Hand-over note after the visit to the bag packers

Their pick-and-place machines lift paper bags, film and plastic bags. Ordinary suction cups crease the film and mark the print. They want a Bernoulli non-contact suction cup, which holds the sheet by blowing air. The bag must not touch metal, and must not slide when the machine travels sideways.

There are two kinds of machine, so we need two versions, 2,000 a year of each. They share a store, and fitters must tell them apart at a glance.

**Mounting, both versions**
- Flat tool plate; four M4 screws on a 32 mm circle, reaching 6 mm into the cup.
- Room for each cup: a 45 mm circle, 20 mm below the plate. Mass under 60 g.

**Air connections**
- Version one: M5 studs to ISO 16030, at the centre of the top. On some machines the centre is blocked, so it must also take air from either of two sides, 90 degrees apart. Side inlets arrive closed. The plate must lie flat whichever inlet is used.
- Version two: G1/8 at the centre of the top, for studs to ISO 16030 or the 8 mm long ones of ISO 1179-2.

**Duty**
- 0.33 kg per cup: a static, level load with a safety factor of two, on a flat airtight sheet at 0.5 MPa.
- Filtered, oil-free air at 0.1 to 0.6 MPa; proof pressure 0.75 MPa.
- At most 160 L/min per cup at 0.5 MPa.
- Indoors, 0 to 60 °C, with paper dust. Their fitters want to open the air passages for cleaning with an ordinary screwdriver.

The customer's side supplies the valve, tubes, fittings and mounting screws.

---

The load sets the first number. 0.33 kg with a factor of two is 2 × 0.33 × 9.81 = 6.5 N of lift. A Bernoulli cup makes only a weak vacuum, so I need area. The other load is internal: supply air at up to 0.6 MPa, 0.75 at proof, tries to push the cup apart.

The screws fix the smallest body. M4 holes on a 32 mm circle reach out to 36 mm, so a 36 mm puck would have no wall there. A 45 mm puck fills the room, but at 17 mm high it adds 15 g to a cup that already weighs about 51 g, and breaks the 60 g limit. I take 40 mm, which leaves 2 mm of wall outside the threads. The material is aluminium 6061-T6; the first version's body alone would weigh about 130 g in steel.

## Making the jets stay on the wall

The air must leave sideways, cling to the body and drag the air out from under the middle. I cut a recess 2.4 mm deep into the working face, with a flat roof and a 40 degree cone that opens to 29.7 mm before blending. Both corners are blended with R2 to keep the jets on the wall. Measured to the cone's nominal mouth the recess covers 694 mm², so 6.5 N asks for 9.4 kPa of vacuum.

A disc of 22 mm sits in the recess, 0.4 mm inside the working face, and the jets come out round its rim. One way is a continuous slit. For the flow I want it would be 0.034 mm wide, and an error of 0.01 mm would change the flow by nearly a third. Instead the disc has a raised lip that bears metal on metal against the recess roof, with twelve round-bottomed grooves milled across it. Each is a segment of a 1 mm circle, on the G1/8 core 0.3 mm deep: 0.198 mm², or 2.4 mm² in all. An error of 0.01 mm now costs about 5%.

With a discharge coefficient of 0.85 the grooves act as 2.0 mm². Choked air at 0.5 MPa gauge passes about 1.4 g/s per mm², so 2.8 g/s, or 140 L/min before losses in the stem.

The M5 core's stem is narrower and loses more. With 0.3 mm grooves it would pass about 130 L/min, for 9.0 kPa by my estimate: 6.2 N, a factor of only 1.9. So its grooves are 0.33 mm deep, 0.226 mm² each, which is 14% more. The stem's loss grows from about 7% to 9%, so the flow is 140 × 1.14 × 0.91 = 145 L/min. At the same supply pressure the vacuum grows about as the flow does: 9.0 × 145 / 130 = 10.0 kPa, or 6.9 N.

## One thread for the fitting and the disc

The disc needs a fixing that leaves the recess clear and comes apart for cleaning. A press fit would not come out with a screwdriver. I put the disc on a hollow stem, which screws up into the body and also carries the air. Four 1.5 mm cross holes lead it into a chamber of 19 mm diameter behind the lip.

Should the stem have its own thread below a blind inlet? In the G1/8 version there are 12.8 mm between the mounting face and the chamber roof. The fitting wants 8.5 mm of full thread and the tap 2.3 mm of lead, which leaves 2 mm for a second thread and no web between. So I tap the inlet right through, and the core uses its lower end. Air that creeps along this thread only gets from the inlet to the chamber, so it needs threadlocker but no seal.

The cores are tightened to 1.7 N m. With friction of 0.2, most of that is spent at the lip: 1,700 / (0.13 + 0.52 + 2.1) = 620 N on the M5 core, and about 520 N on the G1/8 core. The air pushes on a 21 mm circle, 346 mm², with 208 N at 0.6 MPa and 260 N at proof. The lip stays shut.

The M5 stem is the tight one. Its neck is 4 mm with a 2.4 mm bore, 8.0 mm² of metal, so the clamp load gives 77 MPa. If the cross holes pierced that neck, only about 3 mm² would be left, at some 200 MPa. I therefore raise a 14 mm hub to 4.4 mm above the disc's underside and drill the holes through it; the hub also stiffens the disc. The G1/8 neck is 8.4 mm with a 4 mm bore and can take the holes itself, so its hub stays level with the lip.

## Air from the side

For the M5 version the chamber continues upwards as a ring round a 12 mm boss, to 4 mm below the top. Two M5 ports meet it at 90 degrees. I close them with bought brass blanking plugs, each with a captive nylon ring. On the plain side wall a plug would stand 3.6 mm out, a radius of 23.6 mm against the 22.5 allowed. So each gets a 10 mm counterbore with its seat 16 mm from the axis, and the head ends inside the wall.

For side feed the fitter removes one plug and shuts the top with an M5 × 5 set screw and thread sealant. There is 5.8 mm above the core, so the screw sinks 0.3 mm and clears the core by 0.5 mm. The plate lies flat.

Side air skips the stem and its loss, so the same grooves pass more: 140 × 1.14 = 160 L/min, before the port's own small loss. That is all the brief allows.

## What touches the bag

Something must hold the exit gap open and stop sliding. Metal pins are ruled out, and a continuous rubber ring would shut the exit. Three nitrile pads, 0.8 mm high, all touch a flat sheet. Each has a short spigot in a blind hole, which locates it and takes the drag, and is bonded with rubber-toughened cyanoacrylate.

Width is a trade-off. Three 2.5 mm pads on the M5 version take about 7% of the exit's circumference; three 4.5 mm pads on the G1/8 version take 12%, but their flat soles have four times the area and press more gently. The wide heads overhang the flat rim by 0.3 mm inwards and 0.15 mm outwards, where glue has to fill the edge.

## Making and assembling them

At 2,000 of each a year I turn bodies and cores from bar and mill the rest. A casting would still need its seat, cone and threads cut. The ring chamber is 3.5 mm wide so that a small end mill can reach in from below. The pads are compression moulded. One version is anodised clear, the other dyed black.

The core goes in from below by its slot, which fits a 10 mm blade, until the lip seats. Plugs follow, then the pads, which cure with the cup standing on a flat plate to level the soles. For cleaning, the same slot undoes the core. There is no wiring; the only hose is the customer's.

## Against the brief

- **Lift, 0.33 kg with a factor of two:** to be tested. I estimate 10.0 kPa for M5 and 9.7 kPa for G1/8, so 6.9 N and 6.7 N against 6.5. The margins are thin, so a trial of each version must show 6.5 N within 160 L/min before it is released. Grooves 0.01 mm too shallow would leave the G1/8 version only 6.4 N, so its grooves must first go from 0.3 to 0.31 mm, for about 7.0 N at 146 L/min.
- **Air use:** to be tested, and at risk on the M5 version with side feed. I estimate about 140 to 145 L/min from the top, but up to 160 from the side, against 160. Twelve grooves 0.05 mm too deep would add up to nearly a quarter and could break the limit; with side feed 0.01 mm is enough. So flow is measured on each cup, on the M5 version from the side. Unless the trial shows that the port's loss leaves room for that 0.01 mm, the M5 grooves must be shallower: 0.32 mm gives 9% more area than 0.3 mm, so about 153 L/min from the side. From the top it is 140 × 1.09 × 0.92 = 140 L/min, for 6.7 N.
- **Room and mass:** met; 40 mm across against 45, 17.8 mm high over the pads against 20, about 51 g each against 60.
- **Mounting:** met; 6 mm of full M4 thread, holes drilled 9 mm deep.
- **Inlets:** met at the top; an 8 mm G1/8 stud has 0.5 mm to spare, an M5 stud of 4 mm, like the plugs', has 1.8 mm, and both side ports arrive closed. The set screw for side feed belongs to the customer's fittings, and a side fitting must be slim enough at its foot for the 10 mm counterbore. Whether side feed is met stays undecided until the customer gives that width.
- **Pressure:** to be tested for leakage. The clamp load is 2.4 times the air's push at 0.75 MPa on the M5 core, but only about twice on the G1/8 core. I estimate local peaks of up to 194 MPa at the G1/8 core's neck root, against a yield of 240, so tightening needs a trial.
- **No metal contact, no sliding:** to be tested on real bags. A limp bag can bow into the gap and lifts less than a plate; if it touches the rim, the pads must be higher or more. For sliding, the machine's sideways acceleration must be asked of the customer and the pads' friction on the bags measured, and the moving load worked out from both.
- **0 to 60 °C:** the pads' bond is to be tested warm.
- **Paper dust:** not shown. One blocked groove of twelve takes up to 8% of the flow and leaves neither version any margin over 6.5 N, so a run in dust must set how often the cup is cleaned.
- **Cleaning:** to be tested; the slot takes the screwdriver, but the threadlocker must let go by hand.
- **Telling apart:** met, by the colour.
- **2,000 of each a year:** the processes suit it; cycle times are to be tested.

The rating is static. For a lift at 1 g, a cup that reaches the full 6.5 N takes 6.5 / (2 × 2 × 9.81) = 0.17 kg, before any sideways acceleration. Loss of air drops the bag, so the machine's stop circuit must allow for that.

design.py (build123d, millimetres) builds the pieces and their assembly, and ends with product, the parts list, where each made piece names the folder of its shop programs. Its other words: bodies: what moves as one, the first standing still; joins: how the copies of a body hold; joints: a tree, each at 0 in the pose drawn; order: each copy with the way it comes from, and how far; show: about six seconds of the product at work; stands: false if it is held, hung or bolted down; mounted: what a wall, door or bench holds; comes_out: pulls right out; part_of: the larger machine; carries: the load of its use; yearly: how many are made in a year; spec: the ratings, loads, sizes and flows of such a product; tools: tool points with their payload.

FILE: design.py
"""Bernoulli non-contact gripper, 40 mm, in its two versions: silver (M5, with side inlets) and black (G1/8).

Air reaches the ring chamber through the core's hollow stem, and leaves through the nozzles in the core's lip.
The jets follow the cone and the rim, and draw the workpiece up against the pads.
The valve, the piping and the mounting screws belong to the machine that carries the gripper.
"""
import math
from collections import namedtuple

from build123d import *


ALUMINIUM = "aluminium 6061-T6"
BRASS = "brass C360"
RUBBER = "rubber NBR"
ANODISE_UM = 10

Thread = namedtuple("Thread", "name d pitch drill angle")
M4 = Thread("M4", 4, 0.7, 3.3, 60)  # ISO 261
M5 = Thread("M5", 5, 0.8, 4.2, 60)  # ISO 261
G1_8 = Thread("G1/8", 9.728, 0.907, 8.8, 55)  # ISO 228-1
TAP_LEAD = 2.5  # pitches of unfinished thread behind a tap's tip

# Body: z = 0 is the working face
BODY_D = 40
BODY_H = 17
BOLT_CIRCLE = 32
MOUNT_COUNT = 4
MOUNT_ANGLE = 45  # from the body's x axis
MOUNT_THREAD_DEPTH = 6  # of full thread
MOUNT_TAP_DEPTH = MOUNT_THREAD_DEPTH + TAP_LEAD * M4.pitch
MOUNT_DRILL_DEPTH = 9
LAND_D = 24  # roof of the recess, on which the core's lip seats
RECESS_DEPTH = 2.4
CONE_ANGLE = 40  # from the working face
CONE_BLEND = 2  # keeps the jets on the wall
CONE_MOUTH_D = LAND_D + 2 * RECESS_DEPTH / math.tan(math.radians(CONE_ANGLE))
CHAMBER_D = 19
CHAMBER_CORNER = 0.4
LEAD_IN = 0.2  # beyond the major diameter, where the core enters the inlet's thread

# Silver body only
BOSS_D = 12  # inside the ring chamber
RING_TOP_Z = 13  # the chamber rises as a ring to meet the side ports
PORT_ANGLES = (0, 90)
PORT_Z = 10.2
PORT_BORE_D = 10
PORT_EDGE = 0.2
PORT_SEAT_R = 16  # from the axis to the sealing face
PORT_MOUTH_D = 5.3

# Core: z = 0 is the underside of its disc. At 1.7 N m its lip bears with 2.5 to 3 times the air's push at 0.6 MPa.
DISC_D = 22
DISC_T = 2
DISC_EDGE = 0.3
CORE_Z = RECESS_DEPTH - DISC_T  # the disc lies so far inside the working face
LIP_INSIDE_D = 20
LIP_H = 0.4
NOZZLE_COUNT = 12  # for an estimated 140 to 145 L/min at 0.5 MPa from the top, and up to 160 from the side
NOZZLE_D = 1  # of the groove's round bottom
HUB_D = 14
NECK_ROOT = 0.4  # radius where the stem meets the hub
STEM_CHAMFER = 0.6
STEM_BORE_Z = 2  # its floor
CROSS_COUNT = 4  # air holes from the stem's bore to the chamber
CROSS_ANGLE = 45
CROSS_D = 1.5
CROSS_Z = 2.85
DRIVE_SLOT_L = 12  # for a 1.6 x 10 blade, ISO 2380
DRIVE_SLOT_W = 2
DRIVE_SLOT_DEPTH = 1

# Stock M5 blanking plug for ISO 16030 ports, tightened to 0.6 N m: z = 0 is the face that bears on its sealing ring
PLUG_AF = 7
PLUG_HEAD_H = 2.6
PLUG_CROWN_D = 6.8
PLUG_CROWN_ANGLE = 30
PLUG_SLOT_W = 1.2
PLUG_SLOT_DEPTH = 1.2
PLUG_STUD_L = 4  # beyond the ring
PLUG_NECK_D = 4
PLUG_NECK_L = 1.2
PLUG_TIP_CHAMFER = 0.5
PLUG_CORNERS_D = PLUG_AF / math.cos(math.radians(30))
PLUG_TURNS = (-6, 8)  # where each slot comes to rest, from level

# The plug's nylon ring, captive in its neck: a hard gasket, which seals by about 30 MPa on a side port's seat
SEAL_BORE = 4.2
SEAL_D = 7.5
SEAL_T = 1
PLUG_SHANK_L = SEAL_T + PLUG_STUD_L

# Pads: z = 0 is the sole
PAD_COUNT = 3
PAD_H = 0.8  # the exit gap between rim and workpiece
PAD_EDGE = 0.3
SPIGOT_L = 1.2  # locates the pad, and takes the workpiece's drag
SPIGOT_PLAY = 0.1  # on the diameter: the glue line, by which the hole's air also leaves
SPIGOT_CHAMFER = 0.2
PAD_HOLE_DEPTH = 2  # the pad seats by its head, and spare glue has room above it
PAD_HOLE_CHAMFER = 0.3

# What differs between the two versions. The inlet's thread is tapped right through to the chamber's roof, at boss_z.
# The core screws into its lower end, and leaves inlet_free of full thread below the mounting face.
Version = namedtuple("Version", "edge inlet inlet_mouth_d mount_mouth_d pad_d pad_circle pad_angle "
                                "inlet_free pad_hole_d boss_z hub_h neck_d neck_l bore_d nozzle_depth")
# The silver inlet takes an M5 stud to ISO 16030 or, for side feed, a blanking screw ISO 4026 M5 x 5 below the face
SILVER = Version(
    edge=0.3, inlet=M5, inlet_mouth_d=6.3, mount_mouth_d=4.7, pad_d=2.5, pad_circle=36.5, pad_angle=62,
    inlet_free=5.8, pad_hole_d=1.5, boss_z=5.1, hub_h=4.4, neck_d=4, neck_l=1.1, bore_d=2.4,
    nozzle_depth=0.33,  # makes up for the narrow stem's losses
)
# The black inlet takes a G1/8 stud to ISO 16030, or the 8 long one of ISO 1179-2. The core's short, wide stem needs no
# raised hub to stiffen the disc, and its thread bears 8 kN against a preload of 520 N.
BLACK = Version(
    edge=0.4, inlet=G1_8, inlet_mouth_d=10.4, mount_mouth_d=4.2, pad_d=4.5, pad_circle=35, pad_angle=-114,
    inlet_free=8.5, pad_hole_d=2.5, boss_z=4.2, hub_h=DISC_T, neck_d=8.4, neck_l=1.8, bore_d=4,
    nozzle_depth=0.3,
)

# Where the two are: x, y and the turn about z
SILVER_AT = (-20.5, 34, -131)
BLACK_AT = (20.5, -34, 0)

ON_BASE = (Align.CENTER, Align.CENTER, Align.MIN)


def corners(sketch, *points):
    """The sketch's vertices at these points."""
    return [sketch.vertices().sort_by_distance(point)[0] for point in points]


def core_height(version):
    """From the disc's underside to the stem's tip."""
    return round(BODY_H - version.inlet_free - CORE_Z, 3)


def puck(version):
    """What both bodies share: the outside, the recess and chamber, the inlet, the mounting holes and the pads' holes."""
    rim, top_edge = (BODY_D / 2, 0), (BODY_D / 2, BODY_H)
    land, mouth = (LAND_D / 2, RECESS_DEPTH), (CONE_MOUTH_D / 2, 0)
    chamber_roof, chamber_edge = (CHAMBER_D / 2, version.boss_z), (CHAMBER_D / 2, RECESS_DEPTH)
    with BuildPart() as body:
        with BuildSketch(Plane.XZ) as section:
            Polygon((0, version.boss_z), chamber_roof, chamber_edge, land, mouth, rim, top_edge, (0, BODY_H), align=None)
            fillet(corners(section, land, mouth), CONE_BLEND)
            fillet(corners(section, chamber_roof), CHAMBER_CORNER)
            chamfer(corners(section, rim, top_edge), version.edge)
        revolve(axis=Axis.Z)
        # Inlet: one thread, for the fitting from above and the core from below
        with Locations((0, 0, BODY_H)):
            CounterSinkHole(version.inlet.d / 2, version.inlet_mouth_d / 2, BODY_H - version.boss_z, 90)
        with Locations(Pos(0, 0, version.boss_z) * Rot(180, 0, 0)):
            CounterSinkHole(version.inlet.d / 2, version.inlet.d / 2 + LEAD_IN, BODY_H, 90)
        # Mounting face: 4 x M4 on a 32 mm circle
        with Locations((0, 0, BODY_H)), PolarLocations(BOLT_CIRCLE / 2, MOUNT_COUNT, MOUNT_ANGLE):
            CounterSinkHole(M4.d / 2, version.mount_mouth_d / 2, MOUNT_TAP_DEPTH, 90)
            Hole(M4.drill / 2, MOUNT_DRILL_DEPTH)
        with PolarLocations(version.pad_circle / 2, PAD_COUNT, version.pad_angle), Locations(Rot(180, 0, 0)):
            CounterSinkHole(version.pad_hole_d / 2, version.pad_hole_d / 2 + PAD_HOLE_CHAMFER, PAD_HOLE_DEPTH, 90)
    return body.part


def port_seat(angle):
    """The sealing face of a side port: z points out of the body, x is level."""
    return Rot(0, 0, angle) * Location(Plane((PORT_SEAT_R, 0, PORT_Z), x_dir=(0, 1, 0), z_dir=(1, 0, 0)))


def make_silver_body():
    with BuildPart() as body:
        add(puck(SILVER))
        # Ring chamber round the boss
        with BuildSketch(Plane.XY.offset(RECESS_DEPTH)):
            Circle(CHAMBER_D / 2)
            Circle(BOSS_D / 2, mode=Mode.SUBTRACT)
        extrude(amount=RING_TOP_Z - RECESS_DEPTH, mode=Mode.SUBTRACT)
        # Side inlets, M5 to ISO 16030, each in a counterbore that sinks its plug
        seats = [port_seat(angle) for angle in PORT_ANGLES]
        with Locations(*seats):
            Cylinder(PORT_BORE_D / 2, BODY_D / 2 - PORT_SEAT_R, align=ON_BASE, mode=Mode.SUBTRACT)
        chamfer(body.edges(Select.LAST).filter_by(GeomType.BSPLINE), PORT_EDGE)
        with Locations(*seats):
            CounterSinkHole(M5.d / 2, PORT_MOUTH_D / 2, PORT_SEAT_R - (CHAMBER_D + BOSS_D) / 4, 90)
    return body.part


def make_black_body():
    return puck(BLACK)


def core(version):
    """The deflector disc on its hollow stem. Its lip seats on the body's land, which closes the nozzles from above; its hub stands clear."""
    stem_r, neck_r, thread_z = version.inlet.d / 2, version.neck_d / 2, version.hub_h + version.neck_l
    height = core_height(version)
    disc_edge, root, tip = (DISC_D / 2, 0), (neck_r, version.hub_h), (stem_r, height)
    with BuildPart() as part:
        with BuildSketch(Plane.XZ) as section:
            Rectangle(DISC_D / 2, DISC_T, align=Align.MIN)
            Polygon((0, 0), (HUB_D / 2, 0), (HUB_D / 2, version.hub_h), root,
                    (neck_r, thread_z), (stem_r, thread_z), tip, (0, height), align=None)
            chamfer(corners(section, disc_edge), DISC_EDGE)
            chamfer(corners(section, tip), STEM_CHAMFER)
            fillet(corners(section, root), NECK_ROOT)
        revolve(axis=Axis.Z)
        # Gallery between hub and lip
        with BuildSketch(Plane.XY.offset(DISC_T)):
            Circle(LIP_INSIDE_D / 2)
            Circle(HUB_D / 2, mode=Mode.SUBTRACT)
        extrude(amount=-LIP_H, mode=Mode.SUBTRACT)
        # Nozzles across the lip
        with Locations((0, 0, DISC_T - version.nozzle_depth + NOZZLE_D / 2)), PolarLocations((DISC_D + LIP_INSIDE_D) / 4, NOZZLE_COUNT):
            Cylinder(NOZZLE_D / 2, DISC_D - LIP_INSIDE_D, rotation=(0, 90, 0), mode=Mode.SUBTRACT)
        # Blind bore, and cross holes that open between the nozzles
        with Locations((0, 0, STEM_BORE_Z)):
            Cylinder(version.bore_d / 2, height, align=ON_BASE, mode=Mode.SUBTRACT)
        with Locations((0, 0, CROSS_Z)), PolarLocations(version.bore_d / 3, CROSS_COUNT, CROSS_ANGLE):
            Cylinder(CROSS_D / 2, HUB_D / 2, rotation=(0, 90, 0), align=ON_BASE, mode=Mode.SUBTRACT)
        # Slot for the driver
        with BuildSketch():
            SlotOverall(DRIVE_SLOT_L, DRIVE_SLOT_W)
        extrude(amount=DRIVE_SLOT_DEPTH, mode=Mode.SUBTRACT)
    return part.part


def make_silver_core():
    return core(SILVER)


def make_black_core():
    return core(BLACK)


def make_plug():
    crown_drop = (PLUG_CORNERS_D - PLUG_CROWN_D) / 2 * math.tan(math.radians(PLUG_CROWN_ANGLE))
    with BuildPart() as plug:
        with BuildSketch():
            RegularPolygon(PLUG_CORNERS_D / 2, 6)
        extrude(amount=PLUG_HEAD_H)
        # Chamfered corners
        with BuildSketch(Plane.XZ):
            Polygon((PLUG_CROWN_D / 2, PLUG_HEAD_H), (PLUG_CORNERS_D - PLUG_CROWN_D / 2, PLUG_HEAD_H - 2 * crown_drop),
                    (PLUG_CORNERS_D - PLUG_CROWN_D / 2, PLUG_HEAD_H), align=None)
        revolve(axis=Axis.Z, mode=Mode.SUBTRACT)
        # Slot from corner to corner
        with Locations((0, 0, PLUG_HEAD_H - PLUG_SLOT_DEPTH)):
            Box(2 * PLUG_AF, PLUG_SLOT_W, PLUG_HEAD_H, align=ON_BASE, mode=Mode.SUBTRACT)
        # Stud, M5, with the neck that keeps the ring
        with Locations((0, 0, -PLUG_SHANK_L)):
            Cylinder(M5.d / 2, PLUG_SHANK_L, align=ON_BASE)
        chamfer(plug.faces().sort_by(Axis.Z)[0].edges(), PLUG_TIP_CHAMFER)
        with BuildSketch():
            Circle(M5.d)
            Circle(PLUG_NECK_D / 2, mode=Mode.SUBTRACT)
        extrude(amount=-PLUG_NECK_L, mode=Mode.SUBTRACT)
    return plug.part


def make_sealing_ring():
    with BuildPart() as ring:
        with BuildSketch():
            Circle(SEAL_D / 2)
            Circle(SEAL_BORE / 2, mode=Mode.SUBTRACT)
        extrude(amount=SEAL_T)
    return ring.part


def pad(version):
    """A rubber stop, bonded to the rim. Its short spigot drops into the hole without force, and flares to fill the hole's chamfer."""
    spigot_r, end_z = (version.pad_hole_d - SPIGOT_PLAY) / 2, PAD_H + SPIGOT_L
    sole_edge, root, tip = (version.pad_d / 2, 0), (spigot_r, PAD_H), (spigot_r, end_z)
    with BuildPart() as part:
        with BuildSketch(Plane.XZ) as section:
            Polygon((0, 0), sole_edge, (version.pad_d / 2, PAD_H), root, tip, (0, end_z), align=None)
            fillet(corners(section, sole_edge), PAD_EDGE)
            chamfer(corners(section, root), PAD_HOLE_CHAMFER)
            chamfer(corners(section, tip), SPIGOT_CHAMFER)
        revolve(axis=Axis.Z)
    return part.part


def make_small_pad():
    return pad(SILVER)


def make_wide_pad():
    return pad(BLACK)


def body_place(x, y, turn):
    """A body's place, with the soles of its pads at z = 0."""
    return Location((x, y, PAD_H), (0, 0, turn))


def pad_places(version):
    return [Pos(0, 0, -PAD_H) * place for place in PolarLocations(version.pad_circle / 2, PAD_COUNT, version.pad_angle)]


silver, black = body_place(*SILVER_AT), body_place(*BLACK_AT)
core_seat = Pos(0, 0, CORE_Z)
ring_places = [silver * port_seat(angle) for angle in PORT_ANGLES]
plug_places = [seat * Location((0, 0, SEAL_T), (0, 0, turn)) for seat, turn in zip(ring_places, PLUG_TURNS)]

if __name__ == "__main__":
    plug, sealing_ring, small_pad, wide_pad = make_plug(), make_sealing_ring(), make_small_pad(), make_wide_pad()
    assembly = Compound(children=[
        silver * make_silver_body(),  # Silver body-1
        silver * core_seat * make_silver_core(),  # Silver core-1
        *[place * sealing_ring for place in ring_places],  # Sealing ring
        *[place * plug for place in plug_places],  # Plug
        *[silver * place * small_pad for place in pad_places(SILVER)],  # Small pad
        black * make_black_body(),  # Black body-1
        black * core_seat * make_black_core(),  # Black core-1
        *[black * place * wide_pad for place in pad_places(BLACK)],  # Wide pad
    ])


def point(place, x=0, y=0, z=0):
    """A point of a placed piece, in the product's frame."""
    return [round(v, 4) for v in (place * Pos(x, y, z)).position]


def outward(place):
    return list(place.z_axis.direction)


def thread(size, male, start, end):
    return {"male": male, "d": size.d, "pitch": size.pitch, "from": list(start), "to": list(end)}


def inlet_thread(version):
    return thread(version.inlet, False, (0, 0, version.boss_z), (0, 0, BODY_H))


def core_thread(version):
    return thread(version.inlet, True, (0, 0, version.hub_h + version.neck_l), (0, 0, core_height(version)))


BELOW = [0, 0, -1]
PLUGS = ("left plug", "right plug")
PLUG_UNIT = "brass blanking plug M5, slotted hexagon 7 AF, with captive nylon sealing ring"
PLUG_TRAVEL = 360 * math.ceil((BODY_D / 2 - PORT_SEAT_R + PLUG_STUD_L) / M5.pitch)  # degrees, until the tip has left the counterbore
LIFT_N = 6.5  # needed on an airtight plate at 0.5 MPa; estimated at 6.7 to 6.9, to be tested
# The rating is static: a level load, with a safety factor of two. A machine that lifts at a and travels at b takes
# so many grippers that each has 2 m (g + a + b / friction) <= LIFT_N: 0.17 kg each for a lift at 1 g.
PAYLOAD_KG = 0.33
MOST_BAR = 6
PROOF_BAR = 7.5
small_pads = [f"Small pad-{k + 1}" for k in range(PAD_COUNT)]
wide_pads = [f"Wide pad-{k + 1}" for k in range(PAD_COUNT)]
plug_units = [[f"Plug-{k + 1}", f"Sealing ring-{k + 1}"] for k in range(len(PLUGS))]

product = {
    "name": "Bernoulli non-contact gripper 40 mm, silver M5 and black G1/8",
    "yearly": 2000,  # of each version; they are sold singly, and stand here as one product
    "pieces": {
        "Silver body": {"folder": "silver_body", "material": ALUMINIUM, "finish": "anodised aluminium", "threads": [
            inlet_thread(SILVER),
            *[thread(M5, False, point(port_seat(angle)), point(port_seat(angle), z=CHAMBER_D / 2 - PORT_SEAT_R)) for angle in PORT_ANGLES]]},
        "Black body": {"folder": "black_body", "material": ALUMINIUM, "finish": "black anodised", "threads": [inlet_thread(BLACK)]},
        "Silver core": {"folder": "silver_core", "material": ALUMINIUM, "finish": "anodised aluminium", "threads": [core_thread(SILVER)]},
        "Black core": {"folder": "black_core", "material": ALUMINIUM, "finish": "black anodised", "threads": [core_thread(BLACK)]},
        "Plug": {"bought": PLUG_UNIT, "material": BRASS, "finish": "brass",
                 "threads": [thread(M5, True, (0, 0, -PLUG_NECK_L), (0, 0, -PLUG_SHANK_L))]},
        "Sealing ring": {"bought": PLUG_UNIT, "material": "PA6", "finish": "black plastic"},
        "Small pad": {"folder": "small_pad", "material": RUBBER, "finish": "black rubber"},
        "Wide pad": {"folder": "wide_pad", "material": RUBBER, "finish": "black rubber"},
    },
    # The two grippers aren't joined: each is bolted to its machine by itself
    "bodies": {"grippers": ["Silver body-1", "Black body-1"], **dict(zip(PLUGS, plug_units))},
    # Nothing moves at work but air and the workpiece. To feed the gripper from one side, that plug is unscrewed by hand and
    # put by: it fits the side ports only. The top inlet is then shut by the piping's blanking screw, set with thread
    # sealant 0.3 below the mounting face and 0.5 off the core, so that the tool plate lies flat.
    "joints": [{"name": name, "type": "screw", "on": "grippers", "moves": name, "at": point(seat), "axis": outward(seat),
                "pitch": M5.pitch, "range": [0, PLUG_TRAVEL], "comes_out": True} for name, seat in zip(PLUGS, ring_places)],
    "show": [{"move": {name: turn}, "seconds": 1.5} for name in PLUGS for turn in (PLUG_TRAVEL, 0)],
    "joins": [
        # Medium-strength threadlocker on the stems, which the driver can undo for cleaning
        ["Silver core-1", "Silver body-1", "glue"],
        ["Black core-1", "Black body-1", "glue"],
        # Rubber-toughened cyanoacrylate, cured with the gripper standing on a flat plate, which levels the soles
        *[[name, "Silver body-1", "glue"] for name in small_pads],
        *[[name, "Black body-1", "glue"] for name in wide_pads],
    ],
    "order": [
        {"put": ["Silver body-1", "Black body-1"]},
        {"put": ["Silver core-1", "Black core-1"], "from": BELOW, "travel": 15},
        # Each plug comes with its ring on
        *[{"put": unit, "from": outward(seat), "travel": 14} for unit, seat in zip(plug_units, ring_places)],
        {"put": small_pads + wide_pads, "from": BELOW, "travel": 6},
    ],
    "stands": False,
    "mounted": ["Silver body-1", "Black body-1"],
    "part_of": "pick-and-place robot",
    "carries": [{"on": [name], "newtons": LIFT_N} for name in ("Silver core-1", "Black core-1")],
    "tools": [{"on": "Silver body-1", "at": point(silver, z=-PAD_H), "payload_kg": PAYLOAD_KG},
              {"on": "Black body-1", "at": point(black, z=-PAD_H), "payload_kg": PAYLOAD_KG}],
    "spec": {
        "grams": 102,
        "size": [None, None, BODY_H + PAD_H],
        "loads": [{"in": name, "bar": PROOF_BAR} for name in ("Silver body-1", "Black body-1")],
        "mates": [["Silver body-1", "M5"], ["Silver body-1", "PCD 32"], ["Black body-1", "G1/8"], ["Black body-1", "PCD 32"]],
        "flows": [{"of": "air", "bar": MOST_BAR, "in": point(place, z=BODY_H - 1), "out": point(place, x=LAND_D / 2, z=RECESS_DEPTH / 2)}
                  for place in (silver, black)],
    },
}
